We want to get our linemen away from live 10 kV overhead lines. Please design a live-line robot: a torso with two six-axis arms that hangs on the insulated bucket of a boom truck, while the operator works it by radio from the ground and sees the job through it. Each arm needs 1,300 mm reach and must carry 10 kg at its tool flange, with rod and tool counted in. Every joint should manage at least 100 degrees a second when it moves alone. The last wrist has to turn one and a half times without unwinding, for tightening connectors. If power fails, or someone hits stop, the arms must hold where they are.

The tools sit on insulating tubes of 32 to 39 mm to IEC 60855-1. The flange is ISO 9409-1-50-4-M6. Carry five tool heads within the robot's own reach; their collars are 73 mm across, over a 50 mm neck. The bucket has two upright rails that can be set sideways to suit. Each has three M10 holes, at 0, 177 and 388 mm from the lowest. Torso and mountings should stay within 800 mm wide and 1.6 m high with the arms aside, and the robot under 170 kg without tools. It works outdoors, rain included, on a 48 V battery: three hours at an average of 850 W. The depot must be able to change an arm without taking the torso apart.

We'll build about 20 a year. It's a premium product and reliability comes before price, but at that number there is no money for moulds or dies. We're a small robot builder with a machine shop, and our powder printer has a small chamber, so big covers have to come in sections.

# The design

**What the arm has to hold**

The worst static case is an arm stretched out level. The payload alone gives 10 × 9.81 × 1.3 = 128 N·m at the shoulder. With the arm's own weight I estimate 262 N·m there, 121 at the elbow and 30 at the wrists. These figures set the joints.

For reach I use 612 mm from shoulder to elbow, 572.3 to the first wrist and 115.7 to the centre of the last: 1,300 mm.

Six different joints an arm would mean six sets of castings and boards, so I use three sizes: large for base and shoulder, medium for the elbow, small for the three wrists. Each has a frameless motor and a hollow 100:1 strain wave reducer with its own crossed roller bearing.

- Large: 3.7 × 100 × 0.75 gives about 275 N·m against 262. The size 32 reducer bears 281 on average. A size 25 bears 140 and fails.
- Medium: 1.8 × 75 = 135 N·m against 121. The size 25 bears 140; a size 17 bears 51 and fails.
- Small: 0.55 × 75 = 41 N·m against 30, on a size 17.

At 2,000 and 3,000 rpm the motors turn the joints at 120 and 180 degrees a second.

**Stopping without breaking a reducer**

Holding without power needs a brake in every joint. A sprung pin that drops into a star wheel on the motor shaft is small and takes no power to hold. Fixed rigidly to the shaft, though, the star would stop the rotor at once and send the shock through the reducer. So the star is gripped between two greased bronze washers and slips.

On the large joint a disc spring presses with 900 N at a mean radius of about 23 mm on two faces. At a friction of 0.08 to 0.14 it slips at 330 to 580 N·m at the joint, the reducer's own friction left out. That is above the 262 it must hold, but friction adds to the load on a reducer driven backwards: 580 / 0.75 = 770 at most, only 8% under the 841 it bears for a moment. A spring of 1,200 N would hold more, but load the reducer with up to 770 × 1,200 / 900 = 1,030. The 770 N·m becomes the load case for everything downstream.

**Wires that survive two turns**

Cables outside the arm would snag on the line and could not follow a wrist through two turns. The bus therefore runs from board to board through the hollow shafts. A tube fixed to each output flange keeps the wires off the spinning rotor and carries the output encoder ring. One turn on 150 mm of free wire is 360 / 0.15 = 2,400 degrees a metre; the thin PTFE wire chosen bears 2,990. The first two wrists leave only 110 mm: 360 / 0.11 = 3,300 against 3,440, so a twist test must prove them. The base and shoulder buses share 18 A among four contacts, 4.5 A each.

**Housings and links**

A robot needs 14 housings, so 280 a year. Milling them from solid wastes most of the block, and die casting needs dies. Sand casting in A356 needs only four patterns, and the bores are machined afterwards. Neighbouring joints meet in a spigot and socket with an O-ring and radial screws under a rubber band, so a straight driver reaches every screw.

The links are drawn 6061 tube, 108 and 84 mm across with 2.5 mm walls. The upper one sees 770,000 / 21,400 = 36 MPa when a brake slips, and about 110 at its pin holes; 6061-T6 yields at some 240. Turned end rings are bonded in and pinned, and both ends of a tube are reamed in one jig, which sets the link's two axes parallel.

**Where the arms stand**

Upright feet on top of the torso are the obvious layout. But a shoulder joint turned inward reaches 261 mm from the base axis, and with the feet 212 mm from the middle it would cross the centre plane by about 50 mm. Leaned 45° outward on the same feet, it stays about 65 mm clear. So the arms stand on leaning pads.

The pads belong to one welded aluminium pedestal. Welding pulls, so the foot's underside is milled after welding, and the pads are faced and drilled from it. Below are a 25 mm deck, 12 mm side walls and a floor, bolted together. A fully welded frame would be harder to true up. Four 10 mm dowels between deck and walls take the pitching moment in shear. Their holes are reamed through both pieces, so deck and walls stay a marked set.

Two folded 4 mm steel plates carry the robot on the rails. If both arms' brakes slip at once, each plate takes 770 N·m: 770 / 0.388 = 2.0 kN at its end bolts, besides the robot's weight.

**Seeing, and changing tools**

A camera and a laser scanner need a view over the arms, and a dome camera looks out of the chest. An upright mast would stand between the arms, in the way of their work overhead. Sloped back, at 36° above the horizontal, it sets the scanner 820 mm behind the arms' plane and the top of the sensors at 1,397 mm, within the limit. It is laminate box section.

The rack is an acetal plate with five seats, 74 mm across and 10 deep, behind 56 mm throats. A collar drops in from above and cannot slide out forward; a slanting slot behind each seat clocks the tool. The rod clamp has two split rings with 120° vees, and its split stands 1 mm open on a 32 mm tube and 9 mm on a 39.

**Skin, power and service**

With no moulds, the rounded shells are printed in PA12 and parted to suit the chamber, with laps under the seams for a bead of silicone. Most flat faces are bent sheet. The brief gives no chamber size, so the largest shells have yet to be checked against it.

The pack holds 48 × 70 = 3,360 Wh and lies on the floor, where its 22 kg keeps the weight low. Battery and electronics trays slide out to the rear once the back cover is off. The stop button and the radio stop each have two channels into a safety relay, which tells the controllers to ramp the arms down and then drops two contactors in series; the brakes fall in as the bus sinks.

Assembly runs frame, pedestal, mast, shells, sensors, trays, battery, rack, arms, back cover. Each arm is built and tested on the bench. To change one, take four screws out of the two shoulder lids, undo four M8 foot bolts, turning the base joint to bring each one clear, lift arm and foot together and part one plug. The foot sits on two dowels, one in a radial slot, so any arm fits any pad.

**Check against the brief**

The model below still lacks three changes this text calls for: the elbow's larger plug, a reserve on each arm's bus and a longer delay in the safety relay. They hold up the release.

- Reach: met, 1,300 mm to the last wrist's centre.
- Payload: to be tested. On estimated masses the shoulder has only 5% in hand on continuous torque, and less once the load's centre lies beyond 1.3 m. If the weighed arm uses that up, the motor must grow, and beyond 281 N·m the reducer too. The wrists give 41 N·m, so a full 10 kg must hang within 41 / 98 = 0.42 m of a wrist axis, less the wrist's own weight. Long rods carry less.
- Speed: met, 120 and 180 degrees a second against 100, one joint at a time. A large joint at rated torque and top speed takes the arm's whole 18 A, so the controller slows bigger moves.
- Wrist rotation: met, two turns end to end. The elbow stops at 165° either way, since the wrist meets the shoulder at 169°.
- Holding without power: the brakes hold by calculation, but a joint can first sink by up to 0.6°, one spoke's pitch on the rotor, which is 14 mm at full reach. The buyer hasn't said whether that will do; if not, the star needs more spokes. An arm that is moving down when power fails runs on much further. Stretched and loaded it has about 30 kg·m² at the shoulder, so at 120 degrees a second, or 2.1 rad/s, it carries 30 × 2.1² / 2 = 66 J. A clutch that slips at 330 N·m has only 330 - 262 = 68 to spare, which lets it slip by up to 66 / 68 = 1 rad, some 55°. With the reducer's friction it is 330 / 0.75 - 262 = 178 N·m, and still about 21°; the rotor's own spin adds to both. So a moving arm doesn't hold where it is. Its bus needs a reserve, not in the model yet, on which the motors stop it before the pins fall. After a stop they have 0.5 s but, at their peak of 330 N·m, need 30 × 2.1 / 68 = 0.9 s, so the relay's delay must grow too. Every clutch's slip torque, turned from the joint, with a cold reducer and with worn washers too, and a catch at full speed, are to be tested. The elbow's spring presses with 500 N, and its clutch slips at 140 to 250 N·m, the reducer's friction again left out. With friction that is 250 / 0.75 = 333 at most, against the 369 the reducer bears, so its shim matters. A spring of 710 N would reach 355 / 0.75 = 473. Wear can take 7% off the 140, to 130, so the 121 it must hold has to be confirmed by weighing the arm.
- Flange, rod sizes and rail holes: met, with four M6 on a 50 mm circle, a clamp for 32 to 39 mm, and holes at 0, 177 and 388 mm. Five tool heads: the rack seats them; an arm's way to each seat, with a rod in its clamp, is to be tested. A person must still change the rod in its clamp, by hand.
- Width: met, 690 of 800 mm, across the mounting plates. Height: met, 1,397 of 1,600 mm.
- Mass: to be weighed. The 152 kg we reckon with, without tools, is a similar robot's.
- Running time: to be tested. A new pack gives 3,360 / 850 = 4.0 h when it is run right down, and one worn to 80% still gives 48 × 70 × 0.8 / 850 = 3.2 h. With 55 Ah it would be 3.1 h from new, and an aged pack would fall short. A wider pack would run into the isolator, so this one has denser cells in the same case: 3,360 Wh in 14.8 litres and 22 kg is 227 Wh a litre and 153 a kilogram, which nickel-manganese-cobalt packs reach.
- Arm change: met, with the frame left closed, as long as the base joint still turns. With a dead base joint, the way to all four foot bolts is to be tested.
- Rain, high voltage, radio control and the cameras' view of the work: to be tested. Both arms are metal and joined by the pedestal, so only the rods part two phases; their least free length must be worked out first.
- Cost: not costed. No piece that we make needs a permanent mould or a die of its own.

Two more weak spots. The elbow's plug is too small: its bus can carry 9 A on a contact, as much as such contacts bear at best, if elbow and wrists draw everything together. That can overheat them, so the elbow's board must take the shoulder's larger plug, 18 / 4 = 4.5 A a contact. The board has to be laid out anew, and room for the plug found. And the robot hangs on its mounting bolts, which would work loose if they clamped through powder coat. So the faces they clamp, on mounting plates, side panels and rack braces, are masked before coating, and their edges sealed against rust. The bucket's rails may be painted too, so the bolts still need retightening, with fresh threadlocker, after the first days of work.

design.py (build123d, millimetres) builds the pieces and their assembly, and ends with product, the parts list, where each made piece names the folder of its shop programs. Its other words: bodies: what moves as one, the first standing still; joins: how the copies of a body hold; joints: a tree, each at 0 in the pose drawn; couples: gears, screws, belts and cables; order: each copy with the way it comes from, and how far; show: about six seconds of the product at work; stands: false if it is held, hung or bolted down; mounted: what a wall, door or bench holds; yearly: how many are made in a year; spec: the ratings, loads, sizes and flows of such a product; drives: what moves each axis; tools: tool points with their payload; harnesses: wires and cables with their ends, holds and runs, cut to length; tolerances: datums, sizes and fits that matter, by piece. Part 1 of 5:

FILE: design.py
"""Dual-arm live-line robot: two six-axis arms of 1,300 mm reach on a torso that hangs on a boom truck's bucket."""
import math
from collections import defaultdict, namedtuple
from functools import cache
from types import SimpleNamespace

from build123d import *


# ------------------------------------------------------------------ sizes: arms
FOOT_X, FOOT_Z, LEAN = 212, 808, 45  # middle of an arm's foot, and its lean outward
SHOULDER_HEIGHT, SHOULDER_OFFSET, UPPER_ARM = 127.3, 176, 612
ELBOW_OFFSET, FOREARM, WRIST, FLANGE = 127.8, 572.3, 115.7, 92.2
POSE = {"right": (21, 162.5, 98.5, 140, 132, -110), "left": (171, -165.5, -36.5, -133, -79, -91)}
ELBOW_LIMIT, RATIO = 165, 100  # either way from straight; at 169 the wrist meets the shoulder
UPPER_TUBE_D, FORE_TUBE_D, TUBE_WALL, RING_LIP = 108, 84, 2.5, 5
RING_PLUG, PLUG_WALL, LINK_PIN = 30, 3, (4, 6)  # an end ring is bonded into its tube, and clocked by two flush pins
SPIGOT_RELIEF = 0.3  # an end ring seats on its lip alone: its spigot stops short of the socket's floor
GAP, LEAD, FIT, SLIP, BOND = 0.5, 0.5, 0.04, 0.1, 0.05  # between links; lead-in; off a pilot; off a large spigot; glue line
PRESS, SLIDE = 0.012, 0.012  # interference of a bearing ring that turns (m5, N6); play of a ring that stands (H7) and of a hub (g6)
SEAM_SLANT, CROWN_SLANT, CAP_WALL, GASKET, SQUEEZED, BAND, STRETCH = 14, 3, 2.2, 3, 2, 1.6, 1.7
CARRIER_RIM, STANDOFF, BOARD, WIRE_SLOT = 3, 15, 1.6, 22
READ_HEAD, READ_GAP, DISC, MOTOR_HUB, RING_RESERVE = 0.9, 0.4, 1.2, 2.5, 0.2  # the encoders
OUTPUT_DISC, RING_SHIM, RING_NUT, RING_PITCH, KEYWAY, TUBE_COLLAR = 1.5, 0.5, 2.5, 0.5, 3, 1.5  # on the output tube
OUTPUT_PIN, OUTPUT_SLOT = 4, 5  # the reducer's pilot centres the output flange; its dowel only clocks it, in a radial slot of this length
RING_GAP = READ_HEAD + READ_GAP
WAVE_HUB, PRELOAD_T, PRELOAD_ROOM = 12, 0.5, 1  # length of a wave generator; the spring ahead of a front bearing
STAR, WASHER, CLUTCH_SHIM, PIN_HEIGHT, WAVE_PRESS = 2.2, 0.8, 0.2, 4.5, 0.2  # the brake's slip clutch, ground on all its faces
HEAT_BLOCK, HEAT_STEPS, HEAT_OFFSET, HEAT_SCREWS, GAP_PAD = (38, 12, 12.6), [(8, 6.5), (12, 10.3)], 11, [(-12.5, 1), (0, 1)], 2.5  # under a motor bridge
BUSH_WALL, BUSH_LIP, BUSH_LONG, TIE_ARM_T = 0.5, 1.5, 6, 1.5  # they guide and hold the bus in a joint
FOOT_D, FOOT_PLATE, FOOT_CIRCLE, FOOT_BORE, FOOT_FLAT = 190, 12, 170, 110, 88  # the flat passes the open shoulder's outer wall
FOOT_PIN, FOOT_SLOT, FOOT_DOWELS = 8, 10, (90, 270)  # the first dowel locates the foot; the second only clocks it, in a radial slot of this length
TOOL_PILOT, TOOL_CIRCLE, TOOL_RECESS, TOOL_STEP, TOOL_SOCKET_Z = 63, 50, 31.5, 6.5, 13.5  # ISO 9409-1-50-4-M6
ROD_HEIGHT, RING_ACROSS, RING_WIDE, CLAMP_LENGTH, CLAMP_GAP = 52, 56, 16, 100, 2
VEE_ANGLE, VEE_DEEP, VEE_WIDE = 120, 18, 38.2  # for IEC 60855-1 tubes: the split stays 1 open on a 32, and 9 on a 39
POST_PLATE, POST_D, RING_SCREW = 11, 34, 23

# A socket takes the spigot of the next joint; an O-ring seals its mouth, and radial countersunk screws lie under a rubber band
Socket = namedtuple("Socket", "name neck spigot grip band wall screw length count cord")
LARGE_SOCKET = Socket("Large", 146, 130, 14, 13.5, 10, 5, 16, 8, 1.5)
MEDIUM_SOCKET = Socket("Medium", 112, 98, 11.5, 11, 8, 4, 12, 8, 1.5)
FOREARM_SOCKET = Socket("Forearm", 96, 82, 11.5, 11, 8, 4, 12, 8, 1.5)
SMALL_SOCKET = Socket("Small", 84, 72, 10, 9, 7, 3, 10, 6, 1)


def joint_sizes(**given):
    """A joint's levels along z, from the output (below) to the cap; its branch runs along +x at z = 0."""
    j = SimpleNamespace(**given)
    j.mouth = GAP - j.out
    j.output = j.mouth + j.seal[1] + 1.2
    j.face = j.output + j.reducer[0]
    j.seat = j.face + j.reducer[1]
    j.rear = j.seat + j.reducer[2]
    j.lip = j.rear + 2
    j.front = j.lip + PRELOAD_ROOM
    j.web = j.front + j.bearing[2]
    j.motor = j.web + 1
    j.ledge = j.motor + j.stator[2] + 3
    j.deck = j.ledge + CARRIER_RIM
    j.under, j.back = j.ledge - 2, j.ledge - 3
    j.star = j.deck + PIN_HEIGHT - STAR / 2
    j.pack = j.star + STAR + WASHER
    j.clip = j.pack + j.spring[1] + CLUTCH_SHIM
    j.tail = j.bearing[0] - 2
    j.pocket_floor = j.stator[0] / 2 + 3.5
    j.board = j.deck + STANDOFF
    j.motor_ring, j.output_ring = j.board - RING_GAP - DISC, j.board + BOARD + RING_GAP
    j.shaft_end, j.tube_end = j.motor_ring - RING_RESERVE, j.output_ring + OUTPUT_DISC + RING_NUT + LEAD
    j.neck, j.tube_step, j.keyway = j.tube[0] - 1, j.output_ring - RING_SHIM, j.output_ring - RING_SHIM / 2
    j.dish = j.output - j.plate
    j.room = j.d - 2 * j.wall
    j.circle = j.room - 10
    j.boss = j.bearing[1] + 6
    j.brake = j.clutch / 2 + 6.5
    j.leads = max((j.stator[0] + j.stator[1]) / 4, j.brake + 4)
    j.seam = j.socket.neck / 2 + 2.5 - j.d / 2 * math.tan(math.radians(SEAM_SLANT))
    j.cap_seat = j.ledge - 2 * j.cap_screw[0] + j.cap_screw[1]
    return j


# spring: the clutch spring's thickness, fitted and free height; bridge: x, y and turn of the motor's plug, beside which the transistors lie
# preload: waves and free height of the spring ahead of the front bearing, which still presses when its room comes out 0.4 longer
LARGE = joint_sizes(name="Large", size=32, d=150, out=87, branch=89, cap=85, cap_edge=12, blend=10, wall=4.5, socket=LARGE_SOCKET, pocket=56,
                    seal=(142, 6), reducer=(7, 22, 12), reducer_d=140, pilot=110, ring=104, fixed_screws=(130, 5, 30, 12), output_screws=(80, 8, 16, 8), plate=8,
                    stator=(115, 70, 40), bearing=(40, 52, 7), tube=(25, 21), tube_bearing=(25, 32, 4), disc=44.5, pole=2, carrier_play=0.1,
                    cap_screw=(4, 50), cap_angles=(30, 90, 150, 210, 270, 330), post_angles=(60, 180, 300), brake_angle=120, clutch=53, spring=(1, 1.35, 2.32), preload=(6, 1.7), bridge=(36, -34, 90))
MEDIUM = joint_sizes(name="Medium", size=25, d=116, out=64, branch=70, cap=63.5, cap_edge=6.5, blend=8, wall=4, socket=MEDIUM_SOCKET, pocket=44,
                     seal=(108, 5), reducer=(6, 14, 10), reducer_d=106, pilot=85, ring=78, fixed_screws=(98, 4, 20, 12), output_screws=(58, 6, 16, 8), plate=7,
                     stator=(90, 55, 24), bearing=(30, 42, 7), tube=(17, 14), tube_bearing=(17, 23, 4), disc=34.5, pole=1.5, carrier_play=0.06,
                     cap_screw=(3, 40), cap_angles=(55, 180, 305), post_angles=(90, 210, 330), brake_angle=135, clutch=43, spring=(0.75, 1.1, 1.97), preload=(4, 2), bridge=(-5, -24, 180))
SMALL = joint_sizes(name="Small", size=17, d=86, out=61.7, branch=54, cap=50, cap_edge=6, blend=6, wall=3.5, socket=SMALL_SOCKET, pocket=40,
                    seal=(80, 4), reducer=(5, 14, 8), reducer_d=78, pilot=62, ring=55, fixed_screws=(71, 3, 20, 12), output_screws=(42, 5, 12, 8), plate=6,
                    stator=(60, 38, 20), bearing=(25, 37, 7), tube=(12, 9), tube_bearing=(12, 18, 4), disc=30, pole=1.28, carrier_play=0.06,
                    cap_screw=(3, 40), cap_angles=(55, 180, 305), post_angles=(90, 210, 330), brake_angle=135, clutch=32, spring=(0.4, 1.2, 2), preload=(3, 2.25))
ARM_BUS_PLUG = "Mini-Fit 2x5"  # from the controller to the shoulder's board
BUS_PINS = {"Large": "++++A----B", "Medium": "++-- AB", "Small": "+++---AB", "Tool": "+-AB"}  # 48 V, 0 V and the RS-485 pair in each size of plug
SOCKET_PINS = ("AI0", "AI1", "DI0", "DI1", "TOOL", "DO0", "DO1", "GND")  # the tool socket: analogue and digital inputs, 24 V, outputs
SOCKET_COLOURS = ("white", "brown", "green", "yellow", "grey", "pink", "blue", "red")  # DIN 47100
FOOT_HEIGHT = SHOULDER_HEIGHT - LARGE.out
TOOL_HEIGHT = FLANGE - SMALL.out
ELBOW_MOUTH, ELBOW_BRANCH, ELBOW_BORE, ELBOW_POCKET, ELBOW_BLEND = ELBOW_OFFSET - MEDIUM.out, 70, 88, 64, 12
ELBOW_DROP = (MEDIUM_SOCKET.neck - FOREARM_SOCKET.neck) / 2  # the elbow housing's cap sits lower than the medium joint's
UPPER_TUBE = UPPER_ARM - LARGE.branch - MEDIUM.branch - 2 * RING_LIP
FORE_TUBE = FOREARM - ELBOW_BRANCH - SMALL.branch - 2 * RING_LIP

# ------------------------------------------------------------------ sizes: torso skin
SKIN, SEAM, PRINT_TILT = 3, 0.4, -40
SILL_SEAM = 1.4  # where the lower flanks meet: it takes up the scatter of both prints, and a bead of silicone
SIDE_X, SIDE_Y, BACK_X, BACK_Y, FRONT_Y, CHEST_Y = 280, 85, 190, 170, -273, -209
BOTTOM_Z, SILL_Z, WAIST_Z, SHOULDER_Z, COLLAR_Z, CHEST_TOP = 30, 80, 400, 585, 706, 810
# Rows of the trunk: height, front corner x and y, y of the side's knee, inset
TRUNK = [(BOTTOM_Z, 223, FRONT_Y, -97, 16), (38, 223, FRONT_Y, -97, 5), (52, 223, FRONT_Y, -97, 0), (315, 223, FRONT_Y, -97, 0),
         (380, 215, -263, -100, 0), (492, 170, CHEST_Y, -110, 0), (850, 170, CHEST_Y, -110, 0)]
PANEL_EDGE = [(216, SILL_Z), (216, 315), (208, 380), (166, 492)]  # half widths of the black front panel
CHEST_X, CHEST_Z = PANEL_EDGE[-1]
FACET = [(168, CHEST_Y, 756), (118, CHEST_Y, CHEST_TOP), (254, -133, 756)]
ROOF = [(CHEST_Y, CHEST_TOP), (-122, 838), (60, 838), (BACK_Y, 805)]
# Rows of a shoulder: height over the foot, half depth, reach inward, corner radius
SHOULDER = [(-90, 131, 122, 114), (-10, 131, 120, 110), (31, 114, 117, 90), (36, 108, 112, 85)]
PAD_T, RIM_T, SHOULDER_X, SHOULDER_OUT = SHOULDER[-1][0], 30, 301, 114
# The shoulder's top is a lid in two halves, parted on the crease of its bevel: screws in the collar and in the shell; toe's tip, thickness, width
LID_T, LID_SCREWS, LID_TOE, LID_GASKET = SHOULDER[-2][0], [(-25, 100), (72, 88)], (-111, 3, 14), (4, 1.5)
LID_RIM = 1  # the bevel ends in an upright rim, not in a feather edge
# Rows of the hood: y, half width, top
HOOD = [(-238, 46, 873), (CHEST_Y, 92, 881), (-160, 133, 891), (-100, 172, 900), (-30, 205, 905), (40, 205, 902), (100, 180, 884), (154, 135, 848)]
HOOD_Z, HOOD_BACK, BROW_SLANT, EYE_Z, EYE_D, EYE_FLOOR = 795, 148, 19, 813, 112, -188
BADGE_Z, BADGE_D = 644, 94
WINDOW = (-92, 108, 716)  # of the black side panel: front edge, bottom, top
BUMP = [(-141, -252, 128, 284), (-200, -243, 177, 265)]  # raised pad on a lower flank: y, y, z, z at its foot and crown
BUMP_HIGH, SWITCH_AT, FLANK_END, HOLD_X, HOLD_END = 25, (-40, 169), 64, 244, -10
LUGS = {"lower": (150, 350), "waist": (440, 566), "shoulder": (610, 670)}  # heights of the shells' screws
LUG_Y, REAR_LUG_Y, LUG_T, TAB_Y, TAB_T = -74, 64, 8, CHEST_Y + 13, 6
PANEL_STUDS, CHEST_BOSSES, CHEST_RIBS = [(206, 110), (206, 285)], [(150, 506), (150, 620)], (506, 620, 735)
CHEST_LUG = (80, -188, 805)  # the chest panel's top screws go in from above, under the hood
BEZEL, BEZEL_HIGH = 16, (3, 5.5)  # the front panel's bevelled border: width, height inside and outside
LAP, LAP_T, LAP_PLAY, COAMING = 7, 2, 0.4, 8  # under the seams, which take a bead of silicone
WING = math.degrees(math.atan2(BACK_Y - SIDE_Y, SIDE_X - BACK_X))  # of the back cover's wings
REBATE, COVER_LAP, BACK_STRIP = SKIN + SQUEEZED, 10, 8  # the back cover's seat: depth, width, width of its gasket
CORNER_FLANGE, CORNER_GASKET, WING_SCREW, WING_SCREWS = 17, 14, 11, range(90, 566, 95)  # the side panels' rear edges are bent in behind the wings
SHOULDER_HOLE, FOOT_SEAL = LARGE.d + 4, (6, 8)  # the foam strip in it is squeezed by a third
PANEL_HOLE, SERVICE_Y, INLET_Z, RESET_Z = 22.4, -121, 195, 262  # charging inlet and reset button, on the left flank
OUTLET, OUTLETS = 92, [(-85, 450), (85, 450)]  # in the back cover
SOLE_SCREWS = [(60, -240), (190, -240), (240, 30)]
COLLAR_POSTS, HOOD_POSTS, MAST_SLOT = [(42, -34), (42, 34)], [(0, -25), (0, 5)], 24

# ------------------------------------------------------------------ sizes: frame, all of it
WALL_X, WALL_T, WALL_Y, WALL_TOP = 262, 12, (-90, 78), 722
FLOOR_Z, FLOOR_T, FLOOR_SCREWS = 56, 6, (-70, -5, 60)
DECK_Z, DECK_T, DECK_Y, DECK_SCREWS = 520, 25, (-100, 92), (-50, -20, 10, 40)
DECK_PIN, DECK_PINS = (10, 24), (-72, 62)
PEDESTAL, PEDESTAL_SPIGOT, COLUMN, COLUMN_WALL, COLUMN_TOP, COLUMN_CAP = (220, 170, 15), 80, 120, 6, 737, 10
PEDESTAL_BOLTS = [(x, y) for x in (-90, 90) for y in (-66, -22, 22, 66)]
COLUMN_Z = DECK_Z + DECK_T + PEDESTAL[2]
BRANCH_D, BRANCH_WALL, BRANCH_Z, PAD_D, PAD = 100, 5, FOOT_Z - FOOT_X + COLUMN / 2, 196, 16
TRAYS, TRAY_T, TRAY_Y, TRAY_GRID = (225, 310, 412), 3, (-170, 78), (range(-220, 221, 40), (-120, -40, 40))
TRAY_X, TRAY_PEG_Y, TRAY_SCREW_Y, TRAY_SCREW_Z, SHIELD_X, SHIELD_HIGH = WALL_X - 0.3, -50, 66, 20, 238, 66
BATTERY, BATTERY_Y, BATTERY_SCREWS = (380, 260, 150), -100, [(x, y) for x in (-160, 160) for y in (-100, 100)]
LEDGE, LEDGE_SCREW, LEDGE_DROP = (12, 25, 2), 57, 16  # an angle under each side of a tray
GUIDE, GUIDE_SCREW, GUIDE_PLAY, GUIDE_Y = (280, 20, 10), 105, 0.2, -75  # a bar on each side of the battery, and one as its stop
FAN, FAN_SCREWS, FAN_WAY, FLOOR_FAN, CASE_FAN = (120, 25, 4), 105, 112, (0, 98), (-150, -55)
EAR_X, BACK_INSIDE, COVER_BLOCK, BLOCK_SCREW, INSERT = 160, BACK_Y - SKIN, (50, 16), 16, 8
BACK_SCREWS = [(EAR_X, FLOOR_Z - COVER_BLOCK[1] / 2), (EAR_X, DECK_Z + DECK_T / 2), (154, 686)]  # into a block under the floor, an ear of the deck, a rear shoulder
STOP_AT, EARTH_AT = (-36, 630), (-225, 86)  # on the left mounting plate, above the rack and clear of the bucket; under the deck

# ------------------------------------------------------------------ sizes: mounting plates, rack, mast
MOUNT_X, MOUNT_T, MOUNT_BEND, MOUNT_WEB = 294, 4, 36, 80
MOUNT_Y, MOUNT_Z, MOUNT_RISE = (-30, -76), (266, 370, 460, 672), 30  # pairs of bolts, the front one higher
ARM_T, ARM_SPLAY, ARM_BEND, ARM_SCREWS, COVER_SCREWS = 6, 6.5, 112, [(35, 560), (75, 590)], [(305, 578), (335, 578)]
RACK_TOP = [(6, 575), (96, 626, 12), (159, 617, 150), (250, 602, 300), (305, 599, 300), (411, 596)]  # distance forward, height
BEAM_Y, BEAM_Z, BEAM_SCREWS = (-411, -347), (556, 596), [(367, 576), (397, 576)]
BRACE_T, FORK_T, FORK_Y, STATIONS, STATION_PITCH, FORK_SCREWS = 8, 15, (-506, -372), 5, 114, (-395, -440)
SEAT_Y, SEAT_D, SEAT_DEEP, THROAT, MOUTH, FORK_BEVEL = -478, 74, 10, 56, 84, 6
BAR_T, CATCH_Z, CATCH_TURN = 4, 574, 35
MAST, MAST_SLOPE, MAST_FOOT, MAST_LENGTH = (40, 30, 3), 36, (76, 780), 746
MAST_BOLTS, HEAD_BOLTS, FIN_SCREW, FIN_END = (12, 66), (712, 736), 245, 292
APRON = (50, 20, 837)  # half width, depth and top of the apron under the mast
MAST_SEAL_T, MAST_SEAL_GRIP = 3, 0.5
MAST_FORK, HEAD_WIDE, SLEEVE_D, SLEEVE_BORE, SLEEVE_TIGHT = MAST[0] + 0.4, 64, 10, 6.5, 0.03  # the sleeves
HEAD_Z, SCANNER_Y, CAMERA_Y = 1284, 820, (556, 745)
HEAD_SCREWS = {"camera": [(0, 625), (0, 700)], "scanner": [(-18, 845), (18, 845), (-18, 795), (18, 795)]}

# ------------------------------------------------------------------ standard sizes
PITCH = {2.5: 0.45, 3: 0.5, 4: 0.7, 5: 0.8, 6: 1, 8: 1.25, 10: 1.5}
CLEAR = {2.5: 2.9, 3: 3.4, 4: 4.5, 5: 5.5, 6: 6.6, 8: 9, 10: 11}
CAP_HEAD = {2.5: 4.5, 3: 5.5, 4: 7, 5: 8.5, 6: 10, 8: 13, 10: 16}
BUTTON_HEAD = {3: 5.7, 4: 7.6, 5: 9.5, 6: 10.5, 8: 14}
KEY = {2.5: 2, 3: 2.5, 4: 3, 5: 4, 6: 5, 8: 6, 10: 8}
CIRCLIPS = {38: (36, 1.75, 4.2, 5.8), 28: (26.6, 1.5, 3.2, 4.7), 23: (22, 1.2, 2.9, 4.3)}  # DIN 471: groove, thickness, width, lug
WASHER_M6 = (6.4, 12, 1.6)  # ISO 7089
UP, DOWN = (0, 0, 1), (0, 0, -1)
STANDING = (Align.CENTER, Align.CENTER, Align.MIN)
CUT = Mode.SUBTRACT

# ------------------------------------------------------------------ features that many pieces share
Drilling = namedtuple("Drilling", "at along d depth tap thread sink ream pitch", defaults=(0, 0, 0, False, 0))
Groove = namedtuple("Groove", "d z wide")
Folding = namedtuple("Folding", "flat t radius bends")  # bends: (x of the line, angle), from the base outward


def polar(d, angle, z=0):
    return (d / 2 * math.cos(math.radians(angle)), d / 2 * math.sin(math.radians(angle)), z)


def spaced(count, first=0.5):
    return [360 * (k + first) / count for k in range(count)]


def tapped(at, along, m, thread):
    return Drilling(at, along, round(m - PITCH[m], 2), round(thread + 2 * PITCH[m] + 0.3 * m, 1), m, thread)


def through(at, along, d, thick, sink=0):
    return Drilling(at, along, d, round(thick + 0.3 * d + 0.6, 1), sink=sink)


def sunk(at, along, m, thick):
    """For an ISO 10642 head."""
    return through(at, along, CLEAR[m], thick, round(2.24 * m, 2))


def reamed(at, along, d, deep):
    return Drilling(at, along, d, round(deep + 0.3 * d + 0.6, 1), ream=True)


def drill(holes):
    """Takes these holes out of the part that is being built."""
    tools = []
    for h in holes:
        r, cone = h.d / 2, h.depth - 0.3 * h.d
        mouth = [(h.tap / 2, 1), (h.tap / 2, -h.thread), (r, -h.thread)] if h.tap else [(h.sink / 2 + 0.3, 0.3), (r, r - h.sink / 2)] if h.sink else [(r, 1)]
        section = Face(Wire.make_polygon([(x, 0, z) for x, z in [(0, mouth[0][1]), *mouth, (r, -cone), (0, -h.depth)]]))
        tools.append(Plane(h.at, z_dir=-Vector(h.along)) * Solid.revolve(section, 360, Axis.Z))
    add(tools, mode=CUT)


def chamfered(*corners):
    """The points of a profile; a third number breaks that corner."""
    points = []
    for a, b, c in zip(corners[-1:] + corners, corners, corners[1:] + corners[:1]):
        points += [tuple(b[i] + (n[i] - b[i]) * b[2] / math.dist(n[:2], b[:2]) for i in (0, 1)) for n in (a, c)] if len(b) > 2 else [b]
    return points


def outline(corners, plane=Plane.XY):
    """A face inside these corners; a third number rounds that corner."""
    corners, marks = list(corners), []
    for a, b, c in zip(corners[-1:] + corners, corners, corners[1:] + corners[:1]):
        p = Vector(b[:2])
        u, v = (Vector(a[:2]) - p).normalized(), (Vector(c[:2]) - p).normalized()
        half = math.radians(u.get_angle(v)) / 2
        marks.append([p + u * (b[2] / math.tan(half)), p + (u + v).normalized() * (b[2] / math.sin(half) - b[2]), p + v * (b[2] / math.tan(half))] if len(b) > 2 else [p])
    edges = []
    for here, following in zip(marks, marks[1:] + marks[:1]):
        edges += [Edge.make_three_point_arc(*here)] if len(here) > 1 else []
        edges.append(Edge.make_line(here[-1], following[0]))
    return plane * Face(Wire(edges))


def both_sides(half):
    return [*half, *[(-p[0], *p[1:]) for p in reversed(half)]]


def turned(profile):
    """The half section (radius, z) of a round piece."""
    return outline(profile, Plane.XZ)


def block(x0, x1, y0, y1, z0, z1):
    return Solid.make_box(abs(x1 - x0), abs(y1 - y0), abs(z1 - z0), Plane((min(x0, x1), min(y0, y1), min(z0, z1))))


def rod(d, length, at=(0, 0, 0), along=UP):
    return Solid.make_cylinder(d / 2, length, Plane(at, z_dir=along))


def cut_groove(g):
    revolve(turned([(g.d / 2, g.z), (g.d / 2 + 2, g.z), (g.d / 2 + 2, g.z + g.wide), (g.d / 2, g.z + g.wide)]), Axis.Z, mode=CUT)


def round_piece(profile, holes=(), groove=None):
    with BuildPart() as part:
        revolve(turned(profile), Axis.Z)
        if groove:
            cut_groove(groove)
        if holes:
            drill(holes)
    return part.part


def ring(bore, outside, width):
    return round_piece([(bore / 2, 0), (outside / 2, 0), (outside / 2, width), (bore / 2, width)])


def pierced(face, holes=(), windows=()):
    """A flat blank with round holes (x, y, d) and windows."""
    with BuildSketch() as blank:
        add(face)
        for x, y, d in holes:
            with Locations((x, y)):
                Circle(d / 2, mode=CUT)
        for window in windows:
            add(window, mode=CUT)
    return blank.sketch.face()


def window(x0, x1, y0, y1, r):
    return outline([(x0, y0, r), (x1, y0, r), (x1, y1, r), (x0, y1, r)])


def plate(flat, thick, holes=()):
    with BuildPart() as part:
        extrude(flat, thick, dir=UP)
        if holes:
            drill(holes)
    return part.part


def k_factor(sheet):
    return 0.38 if sheet.radius <= sheet.t else 0.43 if sheet.radius <= 3 * sheet.t else 0.5


def allowance(sheet, angle):
    return math.radians(abs(angle)) * (sheet.radius + k_factor(sheet) * sheet.t)


def legs(sheet):
    """Where the flat lies after none, one, two ... of its bends."""
    places = [Location()]
    for x, angle in sheet.bends:
        half, z = allowance(sheet, angle) / 2, sheet.t + sheet.radius if angle > 0 else -sheet.radius
        places.append(places[-1] * Pos(x - half, 0, z) * Rot(0, -angle, 0) * Pos(-x - half, 0, -z))
    return places


def folded(sheet, base=0, holes=()):
    """A blank with its bends; the leg numbered base stays flat."""
    places = [legs(sheet)[base].inverse() * leg for leg in legs(sheet)]
    marks = [-2000, *[x + way * allowance(sheet, angle) / 2 for x, angle in sheet.bends for way in (-1, 1)], 2000]
    blank = Solid.extrude(sheet.flat, (0, 0, sheet.t))
    strip = lambda k: split(split(blank, Plane.YZ.offset(marks[k]), mode=Mode.PRIVATE), Plane.YZ.offset(marks[k + 1]), Keep.BOTTOM, mode=Mode.PRIVATE).solids()
    with BuildPart() as part:
        for k, place in enumerate(places):
            add([place * leg for leg in strip(2 * k)])
            for x, angle in sheet.bends[k:k + 1]:
                start = marks[2 * k + 1]
                axis = Axis((start, 0, sheet.t + sheet.radius), (0, -1, 0)) if angle > 0 else Axis((start, 0, -sheet.radius), (0, 1, 0))
                for zone in strip(2 * k + 1):
                    add(place * Solid.revolve(zone.faces().sort_by(Axis.X)[0], abs(angle), axis))
        if holes:
            drill(holes)
    return part.part


def other_hand(piece):
    with BuildPart() as part:
        add(piece)
        mirror(about=Plane.YZ, mode=Mode.REPLACE)
    return part.part


# ------------------------------------------------------------------ standard parts
# Reducer screws are class 12.9. Sealing screws have an O-ring let into the underside of the head
STANDARDS = {"Socket": "ISO4762 M", "Reducer": "ISO4762 M", "Sealing": "ISO4762 M", "Earth": "ISO4762 M", "Button": "ISO7380 M", "Countersunk": "ISO10642 M", "Lid": "ISO10642 M", "Tapping": "TAPPING "}


def make_screw(kind, m, length):
    r, capped = m / 2, STANDARDS[kind] == STANDARDS["Socket"]
    if capped:
        head = [(r, 0), (CAP_HEAD[m] / 2, 0), (CAP_HEAD[m] / 2, m), (0, m)]
    elif kind == "Button":
        head = [(r, 0), (BUTTON_HEAD[m] / 2, 0), (0.45 * BUTTON_HEAD[m], 0.22 * m), (0.45 * m, 0.55 * m), (0, 0.55 * m)]
    elif kind in ("Countersunk", "Lid"):
        head = [(r, -0.62 * m), (1.12 * m, 0), (0, 0)]
    else:
        head = [(r, 0), (3.3, 0), (3.3, 1.7), (2.2, 2.9), (0, 2.9)]
    with BuildPart() as part:
        revolve(turned([(0, -length), (r, -length), *head]), Axis.Z)
        with BuildSketch(Plane.XY.offset(head[-1][1])):
            RegularPolygon(KEY[m] / 2 if capped else 0.31 * m, 6, major_radius=False)
        extrude(amount=-0.4 * m, mode=CUT)
    return part.part


def make_lock_nut(m, flats, high):
    with BuildPart() as part:
        with BuildSketch():
            RegularPolygon(flats / 2, 6, major_radius=False)
        extrude(amount=high - 1.8)
        Cylinder(0.46 * flats, high, align=STANDING)
        Cylinder(m / 2, high, align=STANDING, mode=CUT)
    return part.part


def thin_nut(m, flats, high):
    with BuildPart() as part:
        with BuildSketch():
            RegularPolygon(flats / 2, 6, major_radius=False)
            Circle(m / 2, mode=CUT)
        extrude(amount=high)
    return part.part


def make_pin(d, length):
    return round_piece(chamfered((0, 0), (d / 2, 0, 0.1 * d), (d / 2, length, 0.1 * d), (0, length)))


def make_grommet(hole, wall):
    r = hole / 2
    return round_piece([(r - 3, -2, 1), (r + 1.5, -2, 1), (r + 1.5, 0), (r, 0), (r, wall), (r + 1.5, wall), (r + 1.5, wall + 2, 1), (r - 3, wall + 2, 1)])


def make_standoff(length, m=3, flats=5.5, stud=8, deep=7):
    """Hexagon pillar with a stud below and a thread above."""
    with BuildPart() as part:
        with BuildSketch():
            RegularPolygon(flats / 2, 6, major_radius=False)
        extrude(amount=length)
        add(rod(m, stud, along=DOWN))
        add(rod(m, deep, (0, 0, length), DOWN), mode=CUT)
    return part.part


def raceway(bore, outside, width, play=0):
    """The inner ring's outside, with the groove in which the balls run."""
    r = bore / 2 + 0.16 * (outside - bore) + play
    return [(r, 0), (r, 0.25 * width), (r - 0.08 * (outside - bore), 0.4 * width), (r - 0.08 * (outside - bore), 0.6 * width), (r, 0.75 * width), (r, width)]


def make_inner_ring(bore, outside, width):
    return round_piece([(bore / 2, 0), *raceway(bore, outside, width), (bore / 2, width)])


def make_outer_ring(bore, outside, width):
    """With the balls and shields."""
    return round_piece(chamfered((outside / 2, 0, 0.3), (outside / 2, width, 0.3), *raceway(bore, outside, width, 0.1)[::-1]))


# ------------------------------------------------------------------ joint modules, in three sizes
def radial(socket):
    """The screws of a socket whose mouth is at the origin and looks up: each frame stands on the band's seat, z outward."""
    return [Rot(0, 0, a) * Pos(socket.neck / 2 - BAND, 0, -socket.band / 2) * Rot(0, 90, 0) for a in spaced(socket.count)]


def point(frame, x=0, y=0, z=0):
    return tuple(round(v, 4) + 0 for v in (frame * Pos(x, y, z)).position)


def way(frame, x=0, y=0, z=0):
    return tuple(round(v, 6) + 0 for v in (frame * Pos(x, y, z)).position - frame.position)


def socket_holes(socket, mouth):
    wall = (socket.neck - socket.spigot) / 2 - BAND
    return [sunk(point(mouth * at), way(mouth * at, z=-1), socket.screw, wall) for at in radial(socket)]


def spigot_holes(socket, mouth):
    wall = (socket.neck - socket.spigot) / 2 - BAND
    return [tapped(point(mouth * at, z=-wall), way(mouth * at, z=-1), socket.screw, socket.wall + 2) for at in radial(socket)]


def cut_socket(socket, mouth):
    """The bore for the spigot, and the seat of the band."""
    bore = chamfered((0, -socket.grip), (socket.spigot / 2, -socket.grip), (socket.spigot / 2, 0, LEAD), (socket.neck / 2 - BAND, 0),
                     (socket.neck / 2 - BAND, -socket.band), (socket.neck, -socket.band), (socket.neck, 40), (0, 40))
    add(mouth * Solid.revolve(turned(bore), 360, Axis.Z), mode=CUT)


def spigot_groove(socket, mouth):
    """Just inside the socket's mouth, ahead of the screws; it squeezes the cord by a fifth."""
    return Groove(socket.spigot - 1.6 * socket.cord, mouth - 0.7 - 1.4 * socket.cord, 1.4 * socket.cord)


def make_o_ring(socket):
    with BuildPart() as part:
        Torus((socket.spigot - socket.cord) / 2, socket.cord / 2)
    return part.part


def branch_mouth(length):
    return Pos(length, 0, 0) * Rot(0, 90, 0)


def seam_plane(z, slant=SEAM_SLANT):
    return Plane(Pos(0, 0, z) * Rot(0, -slant, 0))


@cache
def tee(d, neck, blend):
    """A barrel along z that flows into a branch along x, both still too long."""
    with BuildPart() as part:
        Cylinder(d / 2, d + 70, rotation=(0, 0, 180))
        add(Solid.make_cylinder(neck / 2, d / 2 + 35, Plane((0, 0, 0), x_dir=DOWN, z_dir=(1, 0, 0))))
        fillet(part.edges().filter_by(GeomType.BSPLINE), blend)
    return part.part


def housing_bores(j):
    """From the output up: seal, reducer, its pilot, bearing lip, spring and front bearing, stator's shoulder, stator, room for brake and board"""
    seal, reducer, pilot, lip, bearing, stator = j.seal[0] / 2, j.reducer_d / 2 + 0.25, j.pilot / 2, j.bearing[1] / 2 - 1.5, (j.bearing[1] + SLIDE) / 2, j.stator[0] / 2
    return [(seal + LEAD, j.mouth), (seal, j.mouth + LEAD), (seal, j.mouth + j.seal[1]), (reducer, j.mouth + j.seal[1]), (reducer, j.seat), (pilot, j.seat, LEAD),
            (pilot, j.rear + 0.5), (lip, j.rear + 0.5), (lip, j.lip), (bearing, j.lip), (bearing, j.web, LEAD), (stator - 2, j.web), (stator - 2, j.motor),
            (stator, j.motor), (stator, j.ledge, LEAD), (j.room / 2, j.ledge), (j.room / 2, j.cap)]


def housing_holes(j):
    circle, m, length, count = j.fixed_screws
    return [*[tapped(polar(circle, a, j.seat), UP, m, length - j.reducer[1] + 1.5) for a in spaced(count)],
            *[tapped(polar(j.circle, a, j.ledge), DOWN, j.cap_screw[0], 2 * j.cap_screw[0] + 1.5) for a in j.cap_angles],
            *[tapped(polar(j.circle, a, j.ledge), DOWN, 3, 7.5) for a in j.post_angles]]


def wire_way(d, start, length):
    """A cored pocket along the branch."""
    return branch_mouth(start) * Solid.revolve(turned([(0, 0), (d / 2, 0, 2.5), (d / 2, length), (0, length)]), 360, Axis.Z)


def make_housing(j):
    with BuildPart() as part:
        add(tee(j.d, j.socket.neck, j.blend))
        split(bisect_by=Plane.XY.offset(j.mouth))
        split(bisect_by=seam_plane(j.seam), keep=Keep.BOTTOM)
        revolve(turned(chamfered((0, j.mouth), *housing_bores(j), (0, j.cap))), Axis.Z, mode=CUT)
        cut_socket(j.socket, branch_mouth(j.branch))
        add(wire_way(j.pocket, j.pocket_floor, j.branch), mode=CUT)  # past the stator
        drill(housing_holes(j) + socket_holes(j.socket, branch_mouth(j.branch)))
    return part.part


ELBOW_SOCKETS = [(MEDIUM_SOCKET, Pos(0, 0, -ELBOW_MOUTH) * Rot(180, 0, 0)), (FOREARM_SOCKET, branch_mouth(ELBOW_BRANCH))]
ELBOW_LEDGE, ELBOW_SEAM = MEDIUM.deck - ELBOW_DROP, MEDIUM.seam - ELBOW_DROP
ELBOW_HOLES = [tapped(polar(MEDIUM.circle, a, ELBOW_LEDGE), DOWN, 3, 10.5) for a in MEDIUM.cap_angles]


def make_elbow_housing():
    """The driveless corner between the elbow joint and the forearm."""
    j = MEDIUM
    with BuildPart() as part:
        add(tee(j.d, FOREARM_SOCKET.neck, ELBOW_BLEND))
        split(bisect_by=seam_plane(ELBOW_SEAM), keep=Keep.BOTTOM)
        revolve(turned([(0, -j.d), (ELBOW_BORE / 2, -j.d), (ELBOW_BORE / 2, ELBOW_LEDGE), (j.room / 2, ELBOW_LEDGE), (j.room / 2, j.d), (0, j.d)]), Axis.Z, mode=CUT)
        add(rod(ELBOW_POCKET, j.d, along=(1, 0, 0)), mode=CUT)
        for socket, mouth in ELBOW_SOCKETS:
            cut_socket(socket, mouth)
            drill(socket_holes(socket, mouth))
        drill(ELBOW_HOLES)
    return part.part


def cap_dome(j, d, wall):
    with BuildPart() as part:
        Cylinder(d / 2, j.d, align=STANDING, rotation=(0, 0, 180))
        split(bisect_by=seam_plane(j.cap - wall, CROWN_SLANT), keep=Keep.BOTTOM)
        fillet(part.faces().sort_by(Axis.Z)[-1].edges(), j.cap_edge - wall)
    return part.part


def make_cap(j):
    """Its pillars stand on the rear carrier, so that the foam gasket is squeezed by a third."""
    m = j.cap_screw[0]
    with BuildPart() as part:
        add(rod(j.d + 2, j.d))
        split(bisect_by=seam_plane(j.seam).offset(SQUEEZED))
        add(cap_dome(j, j.room + 1, CAP_WALL), mode=CUT)
        add([rod(9.4, j.cap, polar(j.circle, a, j.deck)) for a in j.cap_angles])
        add(cap_dome(j, j.d, 0), mode=Mode.INTERSECT)
        add([rod(CAP_HEAD[m] + 0.4, j.cap, polar(j.circle, a, j.cap_seat)) for a in j.cap_angles], mode=CUT)
        add([rod(CLEAR[m], j.cap, polar(j.circle, a, j.deck)) for a in j.cap_angles], mode=CUT)
    return part.part


def gasket_flat(j):
    stretch = j.d * (1 / math.cos(math.radians(SEAM_SLANT)) - 1)
    with BuildSketch() as flat:
        SlotCenterToCenter(stretch, j.d - 0.6)
        SlotCenterToCenter(stretch, j.room + 0.4, mode=CUT)
    return flat.sketch.face()


def make_gasket(j):
    return plate(gasket_flat(j), GASKET)


def make_band(socket):
    """Drawn with only a part of its stretch"""
    return ring(socket.neck - 2 * BAND - STRETCH, socket.neck, socket.band - 0.2)


def flange_profile(j):
    """Spigot and seal land outside; the dish holds the screw heads; the recess takes the reducer's pilot"""
    r, dish, tube, end = (j.socket.spigot - SLIP) / 2, j.socket.spigot / 2 - j.socket.wall, j.tube[0] / 2, -j.out - j.socket.grip
    return chamfered((dish, end, LEAD), (r, end, 0.8), (r, j.output, LEAD), (tube + 8, j.output, LEAD), (tube + 8, j.output - 2), (tube, j.output - 2, 0.3), (tube, j.dish), (dish, j.dish))


def flange_holes(j):
    circle, m, _, count = j.output_screws
    return [*[through(polar(circle, a, j.output), DOWN, CLEAR[m], j.plate) for a in spaced(count)], *spigot_holes(j.socket, Pos(0, 0, -j.out))]


def dowel_slot(circle, angle, pin, length):
    with BuildSketch(mode=Mode.PRIVATE) as slot:
        with PolarLocations(circle / 2, 1, angle):
            SlotOverall(length, pin + SLIDE)
    return slot.face()


def flange_slot(j):
    return dowel_slot(j.output_screws[0], 0, OUTPUT_PIN, OUTPUT_SLOT)


def make_output_flange(j):
    with BuildPart() as part:
        add(round_piece(flange_profile(j), flange_holes(j), spigot_groove(j.socket, -j.out)))
        extrude(Pos(0, 0, j.dish) * flange_slot(j), j.plate, dir=UP, mode=CUT)
    return part.part


def tube_profile(j):
    """Turns with the output, carries its encoder ring on a threaded neck, and keeps the wires off the rotor"""
    r, neck, bore = (j.tube[0] - 0.02) / 2, j.neck / 2, j.tube[1] / 2
    return chamfered((bore, j.dish - TUBE_COLLAR, LEAD), (r + 1.5, j.dish - TUBE_COLLAR), (r + 1.5, j.dish), (r, j.dish), (r, j.tube_step, 0.1), (neck, j.tube_step),
                     (neck, j.tube_end, 0.3), (bore, j.tube_end, 0.3))


def make_output_tube(j):
    with BuildPart() as part:
        revolve(turned(tube_profile(j)), Axis.Z)
        add(block(0, j.d, -KEYWAY / 2, KEYWAY / 2, j.keyway, j.cap), mode=CUT)
    return part.part


def make_wire_bush(j):
    """One in each mouth of the output tube: the wires turn and bend over its round lip"""
    r = j.tube[1] / 2
    return round_piece([(r - BUSH_WALL, -BUSH_LONG), (r - 0.3, -BUSH_LONG), (r, 1 - BUSH_LONG), (r, 0), (r + BUSH_LIP, 0), (r + BUSH_LIP, BUSH_LIP, 0.4), (r - BUSH_WALL, BUSH_LIP, BUSH_LIP)])


def make_tool_lead_grommet():
    """In the last wrist's output tube: it grips the tool's bus, and keeps the twist off its plug"""
    r = SMALL.tube[1] / 2
    return round_piece([(1.1, -BUSH_LONG, 1.5), (r - 0.3, -BUSH_LONG), (r, 1 - BUSH_LONG), (r, 0), (r + BUSH_LIP, 0), (r + BUSH_LIP, 1), (1.1, 1, 1.5)])


def shaft_seats(j):
    """Ground for the wave generator and the two bearings: diameter, from, to."""
    edge = 1.5 * (j.tail - hub_groove(j).d) + 0.2  # beyond the groove, to DIN 471
    return [(j.tail - SLIDE, hub_groove(j).z - edge, j.rear), (j.bearing[0] + PRESS, j.rear, j.web), (j.bearing[0] + PRESS, j.back, j.star - WASHER)]


def shaft_profile(j, stock=0):
    """From the front: circlip, wave generator, bearing, collar, magnet rotor, bearing, brake clutch and encoder ring"""
    r, bore, seat, start = j.bearing[0] / 2, j.tube[0] / 2 + 1, (j.tube_bearing[1] - PRESS) / 2, shaft_seats(j)[0][1]
    hub, fit, _ = [d / 2 + stock for d, *_ in shaft_seats(j)]
    return chamfered((bore, start), (hub, start, LEAD + stock), (hub, j.rear), (fit, j.rear, 0.3 + stock), (fit, j.web), (r + 1.5, j.web), (r + 1.5, j.web + 1.5),
                     (r + 3.5, j.web + 1.5), (r + 3.5, j.motor + 2), (r + 1.5 - BOND / 2, j.motor + 2), (r + 1.5 - BOND / 2, j.back, 0.3), (fit, j.back), (fit, j.star - WASHER, 0.2 + stock),
                     (j.tail / 2, j.star - WASHER), (j.tail / 2, j.shaft_end, 0.3), (seat, j.shaft_end, 0.3), (seat, j.shaft_end - j.tube_bearing[2]), (bore + 1, j.shaft_end - j.tube_bearing[2]),
                     (bore, j.shaft_end - j.tube_bearing[2] - 1))


def shaft_flats(j):
    """x of each flat, and from where to where: they drive the wave generator and the friction washers."""
    r = j.bearing[0] / 2
    return [(r - 2, shaft_seats(j)[0][1] - 1, j.rear), (r - 2, j.star - WASHER, j.shaft_end + 1)]


def clip_groove(j):
    d, thick, *_ = CIRCLIPS[j.tail]
    return Groove(d, j.clip - 0.1, thick + 0.1)


def hub_groove(j):
    d, thick, *_ = CIRCLIPS[j.tail]
    return Groove(d, j.rear - WAVE_HUB - thick, thick + 0.1)


def make_rotor_shaft(j):
    with BuildPart() as part:
        revolve(turned(shaft_profile(j)), Axis.Z)
        cut_groove(clip_groove(j))
        cut_groove(hub_groove(j))
        add([block(x, j.d, -j.d, j.d, z0, z1) for x, z0, z1 in shaft_flats(j)], mode=CUT)
    return part.part


def d_hole(d, flat):
    with BuildSketch() as hole:
        Circle(d / 2)
        split(bisect_by=Plane.YZ.offset(flat), keep=Keep.BOTTOM)
    return hole.sketch


def star_flat(j):
    """Six spokes, between which the brake pin falls. The star slips between two washers until the rotor stands"""
    with BuildSketch() as flat:
        with PolarLocations(0, 3, j.brake_angle + 30, 180):
            Rectangle(j.d, 5)
        Circle(j.brake - 3.5, mode=Mode.INTERSECT)
        Circle(j.clutch / 2)
        Circle(j.tail / 2 + 0.15, mode=CUT)
    return flat.sketch.face()


def make_brake_star(j):
    return plate(star_flat(j), STAR)


def washer_flat(j):
    with BuildSketch() as flat:
        Circle(j.clutch / 2)
        add(d_hole(j.tail + 0.2, shaft_flats(j)[1][0] + 0.1), mode=CUT)
    return flat.sketch.face()


def make_friction_washer(j):
    return plate(washer_flat(j), WASHER)


def wave_spring(bore, outside, thick, room, waves=4):
    """Drawn a little into what it presses."""
    rise = (room + WAVE_PRESS - thick) / 2
    rims = [Edge.make_spline([polar(d, a, rise * (1 + math.cos(math.radians(waves * a)))) for a in spaced(8 * waves, 0)], periodic=True, parameters=list(range(8 * waves + 1)))
            for d in (bore, outside)]
    with BuildPart() as part:
        add(Solid.extrude(Face.make_surface_from_curves(*rims), (0, 0, thick)))
    return part.part


def make_wave_washer(j):
    return wave_spring(j.tail + 0.4, j.clutch, *j.spring[:2])


def make_disc_spring(j):
    """Pressed to three quarters of its cone, where its force hardly changes with wear. Drawn a little into what it presses"""
    (thick, room, _), bore, rim = j.spring, j.tail / 2 + 0.2, j.clutch / 2
    return round_piece([(bore, room + WAVE_PRESS - thick), (rim, 0), (rim, thick), (bore, room + WAVE_PRESS)])


def make_clutch_shim(j):
    """Chosen on the bench, until the clutch slips at its torque"""
    return ring(j.tail + 0.1, j.tail + 7, CLUTCH_SHIM)


def make_preload_spring(j):
    """Lies on the housing's lip, presses the rotor's two bearings against the rear carrier, and gives as the housing warms"""
    return wave_spring(j.bearing[1] - 6, j.bearing[1] - 0.5, PRELOAD_T, PRELOAD_ROOM, j.preload[0])


def make_circlip(j):
    """Drawn a little closer than the groove that it grips."""
    d, thick, wide, lug = CIRCLIPS[j.tail]
    with BuildPart() as part:
        with BuildSketch():
            with Locations((-0.2 * wide, 0)):
                Circle(d / 2 + 0.8 * wide)
            add(window(0, d / 2 + lug, -lug - 1, lug + 1, 2))
            Circle(d / 2 - 0.15, mode=CUT)
            Rectangle(d, 2, align=(Align.MIN, Align.CENTER), mode=CUT)
            with Locations([((d + lug) / 2, side * (lug / 2 + 1)) for side in (-1, 1)]):
                Circle(1, mode=CUT)
        extrude(amount=thick)
    return part.part


def carrier_profile(j):
    """Piloted in the stator's bore; the rear bearing stands against its lip, so no thrust can move the rotor toward the board"""
    seat, pilot, rim, top = (j.bearing[1] + SLIDE) / 2, (j.stator[0] - j.carrier_play) / 2, j.room / 2 - 0.5, j.back + j.bearing[2]
    return chamfered((seat, j.under, LEAD), (pilot, j.under, LEAD), (pilot, j.ledge), (rim, j.ledge), (rim, j.deck, 0.3), (j.boss / 2, j.deck), (j.boss / 2, top + 1, 0.3),
                     (seat - 1.5, top + 1), (seat - 1.5, top), (seat, top))


SOLENOID_EARS, BRAKE_PIN, BRAKE_STROKE, PIN_GUIDE = [(2.5, -9), (2.5, 9)], 4, 3.5, (-2.5, 12)


def solenoid_place(j):
    return Rot(0, 0, j.brake_angle) * Pos(j.brake, 0, j.deck)


def heat_place(j):
    """The middle of the heat block's sole; x runs along the row of transistors."""
    x, y, turn = j.bridge
    return Pos(x, y, j.deck) * Rot(0, 0, turn) * Pos(0, HEAT_OFFSET)


HEAT_SEAT, HEAT_BORE = 7.4, 6  # of the screws' heads
HEAT_HOLES = [through((x, y, HEAT_BLOCK[2]), DOWN, CLEAR[3], HEAT_BLOCK[2]) for x, y in HEAT_SCREWS]


def make_heat_block():
    """Leads the bridge's 8.7 W through the gap pad into carrier and housing, at about 2 K/W. Its stepped nose reaches over the brake"""
    with BuildPart() as part:
        Box(*HEAT_BLOCK, align=STANDING)
        add([block(x, HEAT_BLOCK[0], -HEAT_BLOCK[1], HEAT_BLOCK[1], 0, z) for x, z in HEAT_STEPS], mode=CUT)
        add([rod(HEAT_BORE, HEAT_BLOCK[2], (x, y, HEAT_SEAT)) for x, y in HEAT_SCREWS], mode=CUT)
        drill(HEAT_HOLES)
    return part.part


def make_gap_pad():
    """The transistors sink into it."""
    with BuildPart() as part:
        Box(*HEAT_BLOCK[:2], GAP_PAD, align=STANDING)
    return part.part


def carrier_holes(j):
    return [*[tapped(point(heat_place(j), x, y), DOWN, 3, 6.5) for x, y in HEAT_SCREWS if j is not SMALL],
            *[through(polar(j.circle, a, j.deck), DOWN, CLEAR[j.cap_screw[0]], CARRIER_RIM) for a in j.cap_angles],
            *[through(polar(j.circle, a, j.deck), DOWN, CLEAR[3], CARRIER_RIM) for a in j.post_angles],
            *[tapped(point(solenoid_place(j), x, y), DOWN, 2.5, 6.5) for x, y in SOLENOID_EARS]]


def wire_slot(j):
    return window(j.leads - 4, j.d, -WIRE_SLOT / 2, WIRE_SLOT / 2, 3.5)


def make_rear_carrier(j):
    with BuildPart() as part:
        revolve(turned(carrier_profile(j)), Axis.Z)
        extrude(wire_slot(j), j.cap, dir=UP, mode=CUT)
        drill(carrier_holes(j))
    return part.part


def board_flat(j):
    """Slots for the motor leads and bus, and for the brake's leads"""
    with BuildSketch() as flat:
        Circle(j.room / 2 - 1)
        Circle(j.tube[0] / 2 + 1, mode=CUT)
        add(wire_slot(j), mode=CUT)
        add(Rot(0, 0, j.brake_angle) * window(j.boss / 2 + 9, j.boss / 2 + 19, -4, 4, 2), mode=CUT)
        with Locations([polar(j.circle + 2, a) for a in j.cap_angles]):
            Circle(6.3, mode=CUT)
        with Locations([polar(j.circle, a) for a in j.post_angles]):
            Circle(1.6, mode=CUT)
    return flat.sketch.face()


def make_drive_board(j):
    return plate(board_flat(j), BOARD)

def make_circular_spline(j):
    """The reducer's fixed part, with the outer ring of the crossed roller bearing"""
    circle, m, _, count = j.fixed_screws
    boss, r = (circle - CAP_HEAD[m] - 1) / 2, j.ring / 2
    profile = chamfered((r, j.output + 1), (boss, j.output + 1), (boss, j.face), (j.reducer_d / 2, j.face), (j.reducer_d / 2, j.seat, LEAD), ((j.pilot - FIT) / 2, j.seat),
                        ((j.pilot - FIT) / 2, j.rear, LEAD), (r, j.rear))
    return round_piece(profile, [through(polar(circle, a, j.face), UP, CLEAR[m], j.reducer[1]) for a in spaced(count)])


def flexspline_thread(j):
    return j.output_screws[2] - j.plate + 2


def make_flexspline(j):
    """The reducer's output: the cup, and the inner ring of the crossed roller bearing"""
    circle, m, _, count = j.output_screws
    r, tube, floor = j.ring / 2 - 0.05, j.tube[0] / 2, j.output + flexspline_thread(j) + 2
    with BuildPart() as part:
        revolve(turned(chamfered((tube + 0.5, j.output - 1.8), (tube + 8 - FIT / 2, j.output - 1.8, LEAD), (tube + 8 - FIT / 2, j.output), (r, j.output), (r, j.rear - 0.5),
                                 (r - 1, j.rear - 0.5), (r - 1, floor), (tube + 0.5, floor))), Axis.Z)
        add([rod(m, flexspline_thread(j), polar(circle, a, j.output)) for a in spaced(count)], mode=CUT)
        add(rod(OUTPUT_PIN, 5, polar(circle, 0, j.output)), mode=CUT)
    return part.part


def make_wave_generator(j):
    with BuildPart() as part:
        with BuildSketch():
            Circle(j.ring / 2 - 1.1)
            add(d_hole(j.tail, shaft_flats(j)[0][0] + SLIDE), mode=CUT)
        extrude(amount=WAVE_HUB)
    return part.part


def make_stator(j):
    outside, bore, length = j.stator
    return round_piece(chamfered((bore / 2, 0, 1.5), ((outside - BOND) / 2, 0, LEAD), ((outside - BOND) / 2, length, LEAD), (bore / 2, length, 1.5)))


def make_magnet_rotor(j):
    return ring(j.bearing[0] + 3, j.stator[1] - 1, j.stator[2] - 4)


def make_shaft_seal(j):
    lip, outside, wide = j.socket.spigot / 2 - 0.15, j.seal[0] / 2 + 0.1, j.seal[1]
    return round_piece([(lip + 0.8, 0), (outside, 0), (outside, wide), (outside - 1.2, wide), (outside - 1.2, 1.2), (lip + 1.8, 1.2), (lip + 1, wide - 0.4), (lip, wide - 0.4), (lip, wide - 1.2)])


def make_motor_ring(j):
    """A steel cap with two magnetic tracks of 32 and 31 pole pairs, pulled by its rim. A ram that stops on the board's three standoffs presses it onto
    the rotor's end, short of its floor, and so sets the gap to the read head.
    Poles this fine have next to no field at the other encoder's head, 3 mm away"""
    bore, hub, tube = (j.tail - 2 * PRESS) / 2, j.tail / 2 + 1.5, j.tube[0] / 2 + 1.5
    return round_piece(chamfered((bore, -MOTOR_HUB, 0.2), (hub, -MOTOR_HUB), (hub, 0), (j.disc / 2, 0), (j.disc / 2, DISC), (tube, DISC), (tube, 0), (bore, 0)))


def make_output_ring(j):
    """The same two tracks, looking down. Its tab lies in the tube's keyway, and a nut from above clamps it on the tube's shoulder"""
    with BuildPart() as part:
        add(ring(j.neck + FIT, j.disc, OUTPUT_DISC))
        add(block(j.tube[1] / 2 + 0.1, j.tube[0] / 2, (FIT - KEYWAY) / 2, (KEYWAY - FIT) / 2, 0, OUTPUT_DISC))
    return part.part


def make_ring_shim(j):
    """Sets the ring's gap; chosen by a depth gauge from above, between the tube's shoulder and the read head"""
    return ring(j.neck + 0.1, j.neck + 2.5, RING_SHIM)


def make_ring_nut(j):
    return thin_nut(j.neck, j.neck + 3, RING_NUT)


# The bus is tied over the board, between its plug and the hollow shaft: height of the pillar, x and y of the tie, and the arm's way to it from the second standoff
TIE_ARMS = {"Large": (35, (-17, 0), [(-52, -15), (-22, -15)]), "Small": (STANDOFF, (-10, -2), [(-15, -17)])}


def tie_arm_flat(j):
    """The tie goes round the waist of its finger."""
    _, (x, y), bends = TIE_ARMS[j.name]
    path = [polar(j.circle, j.post_angles[1])[:2], *bends, (x - 5, y)]
    with BuildSketch() as flat:
        for a, b in zip(path, path[1:]):
            SlotCenterPoint((Vector(a) + Vector(b)) / 2, b, 5)
        add([window(x - 4, x + 3, y - 1.5, y + 1.5, 0.5), window(x + 1.5, x + 3.5, y - 2.5, y + 2.5, 0.8)])
        with Locations(path[0]):
            Circle(4)
            Circle(CLEAR[3] / 2, mode=CUT)
    return flat.sketch.face()


def make_tie_arm(j):
    return plate(tie_arm_flat(j), TIE_ARM_T)


def make_brake_solenoid():
    """Drawn powered, its pin pulled in; without power its spring pushes the pin out, between the star's spokes. The nose guides the pin to 1 mm from the star"""
    nose, floor = PIN_GUIDE
    with BuildPart() as part:
        add([block(0, 15.5, -6, 6, 0, 10), block(0, 5.5, -12, 12, 0, 1.5), block(nose, 0, -5, 5, PIN_HEIGHT - 1.5, 10)])
        add(rod(BRAKE_PIN + 0.05, floor - nose, (nose, 0, PIN_HEIGHT), (1, 0, 0)), mode=CUT)
        drill([through((x, y, 1.5), DOWN, CLEAR[2.5], 1.5) for x, y in SOLENOID_EARS])
    return part.part


def make_brake_pin():
    return make_pin(BRAKE_PIN, PIN_GUIDE[1] - PIN_GUIDE[0])


# ------------------------------------------------------------------ foot, links, tool flange, rod clamp
def socket_profile(socket, z):
    return [(socket.neck / 2 - BAND, z - socket.band), (socket.neck / 2 - BAND, z, 0.3), (socket.spigot / 2, z, LEAD), (socket.spigot / 2, z - socket.grip)]


FOOT_PROFILE = chamfered((FOOT_BORE / 2, 0, LEAD), (FOOT_D / 2, 0, LEAD), (FOOT_D / 2, FOOT_PLATE, 1), (LARGE_SOCKET.neck / 2, FOOT_PLATE),
                         (LARGE_SOCKET.neck / 2, FOOT_HEIGHT - LARGE_SOCKET.band), *socket_profile(LARGE_SOCKET, FOOT_HEIGHT), (FOOT_BORE / 2, FOOT_HEIGHT - LARGE_SOCKET.grip))
FOOT_HOLES = [*[through(polar(FOOT_CIRCLE, a), UP, 8.5, FOOT_PLATE) for a in spaced(4)], reamed(polar(FOOT_CIRCLE, FOOT_DOWELS[0]), UP, FOOT_PIN, FOOT_PLATE + 1),
              *socket_holes(LARGE_SOCKET, Pos(0, 0, FOOT_HEIGHT))]


def foot_slot():
    return dowel_slot(FOOT_CIRCLE, FOOT_DOWELS[1], FOOT_PIN, FOOT_SLOT)


def make_arm_foot():
    with BuildPart() as part:
        revolve(turned(FOOT_PROFILE), Axis.Z)
        add(block(FOOT_FLAT, FOOT_D, -FOOT_D, FOOT_D, 0, FOOT_PLATE), mode=CUT)
        drill(FOOT_HOLES)
        extrude(foot_slot(), FOOT_PLATE, dir=UP, mode=CUT)
    return part.part


def plug_size(tube):
    """It leaves a bond line of 0.1."""
    return tube - 2 * TUBE_WALL - 0.2


def end_ring_profile(socket, tube):
    """The spigot below z = 0, the lip that shows, and the plug that is bonded into the tube."""
    r, plug, bore, top = (socket.spigot - SLIP) / 2, plug_size(tube) / 2, socket.spigot / 2 - socket.wall, RING_LIP + RING_PLUG
    edge, ledge, end = min((socket.neck - tube) / 2, RING_LIP - 1.5), RING_LIP if bore < plug - PLUG_WALL else -2, SPIGOT_RELIEF - socket.grip
    return chamfered((bore, end, LEAD), (r, end, 0.8), (r, 0), (socket.neck / 2, 0), (socket.neck / 2, RING_LIP, max(edge - 0.5, 0.3)), (plug, RING_LIP),
                     (plug, top, 1), (plug - PLUG_WALL, top, LEAD), (plug - PLUG_WALL, ledge), (bore, ledge))


def pin_holes(d, z):
    """Parallel to the axis of the joint."""
    return [reamed(polar(d, a, z), polar(-2, a), LINK_PIN[0], PLUG_WALL + 1.5) for a in spaced(2, 0)]


def end_ring_holes(socket, tube):
    """Threads and pin holes come from one jig."""
    return [*spigot_holes(socket, Location()), *pin_holes(plug_size(tube), RING_LIP + RING_PLUG / 2)]


def make_end_ring(socket, tube):
    return round_piece(end_ring_profile(socket, tube), end_ring_holes(socket, tube), spigot_groove(socket, 0))


def link_holes(d, length):
    """Both ends are reamed in one jig: this sets the link's two axes parallel."""
    return [*pin_holes(d, RING_PLUG / 2), *pin_holes(d, length - RING_PLUG / 2)]


def make_link_tube(d, length):
    return round_piece([(d / 2 - TUBE_WALL, 0), (d / 2, 0), (d / 2, length), (d / 2 - TUBE_WALL, length)], link_holes(d, length))


TIE_MOUNT, TIE_DEPTH, TAIL_TIE = (20, 7, 4), 60, 26  # for the bus: near each end of a link's tube, and under the base joint


def make_tie_mount():
    with BuildPart() as part:
        Box(*TIE_MOUNT, align=STANDING)
        with Locations((0, 0, TIE_MOUNT[2] / 2)):
            Box(4, TIE_MOUNT[1], 1.6, mode=CUT)
    return part.part


TOOL_BOARD_D, TOOL_BOARD_Z, TOOL_POCKET = 53, 18, 19
TOOL_POSTS = [polar(46, a)[:2] for a in (90, 180, 270)]
# The face at z = 0 is ISO 9409-1-50-4-M6; the tool socket looks along +x
TOOL_PROFILE = chamfered((0, 5), (TOOL_RECESS / 2, 5), (TOOL_RECESS / 2, 0, LEAD), (TOOL_PILOT / 2, 0, LEAD), (TOOL_PILOT / 2, TOOL_STEP), (SMALL.d / 2, TOOL_STEP, 2),
                         (SMALL.d / 2, TOOL_HEIGHT - SMALL_SOCKET.band), *socket_profile(SMALL_SOCKET, TOOL_HEIGHT), (TOOL_BOARD_D / 2 + 0.6, TOOL_HEIGHT - SMALL_SOCKET.grip, LEAD),
                         (TOOL_BOARD_D / 2 + 0.6, TOOL_BOARD_Z), (TOOL_POCKET, TOOL_BOARD_Z, 0.3), (TOOL_POCKET, 8), (0, 8))
TOOL_FLAT = 39
TOOL_HOLES = [*[tapped(polar(TOOL_CIRCLE, a), UP, 6, 12) for a in spaced(4)], reamed(polar(TOOL_CIRCLE, 180), UP, 6, 6),
              Drilling((TOOL_FLAT, 0, TOOL_SOCKET_Z), (-1, 0, 0), 7, 25, 8, 10, pitch=1), *socket_holes(SMALL_SOCKET, Pos(0, 0, TOOL_HEIGHT)),
              *[tapped((x, y, TOOL_BOARD_Z), DOWN, 2.5, 5.5) for x, y in TOOL_POSTS]]
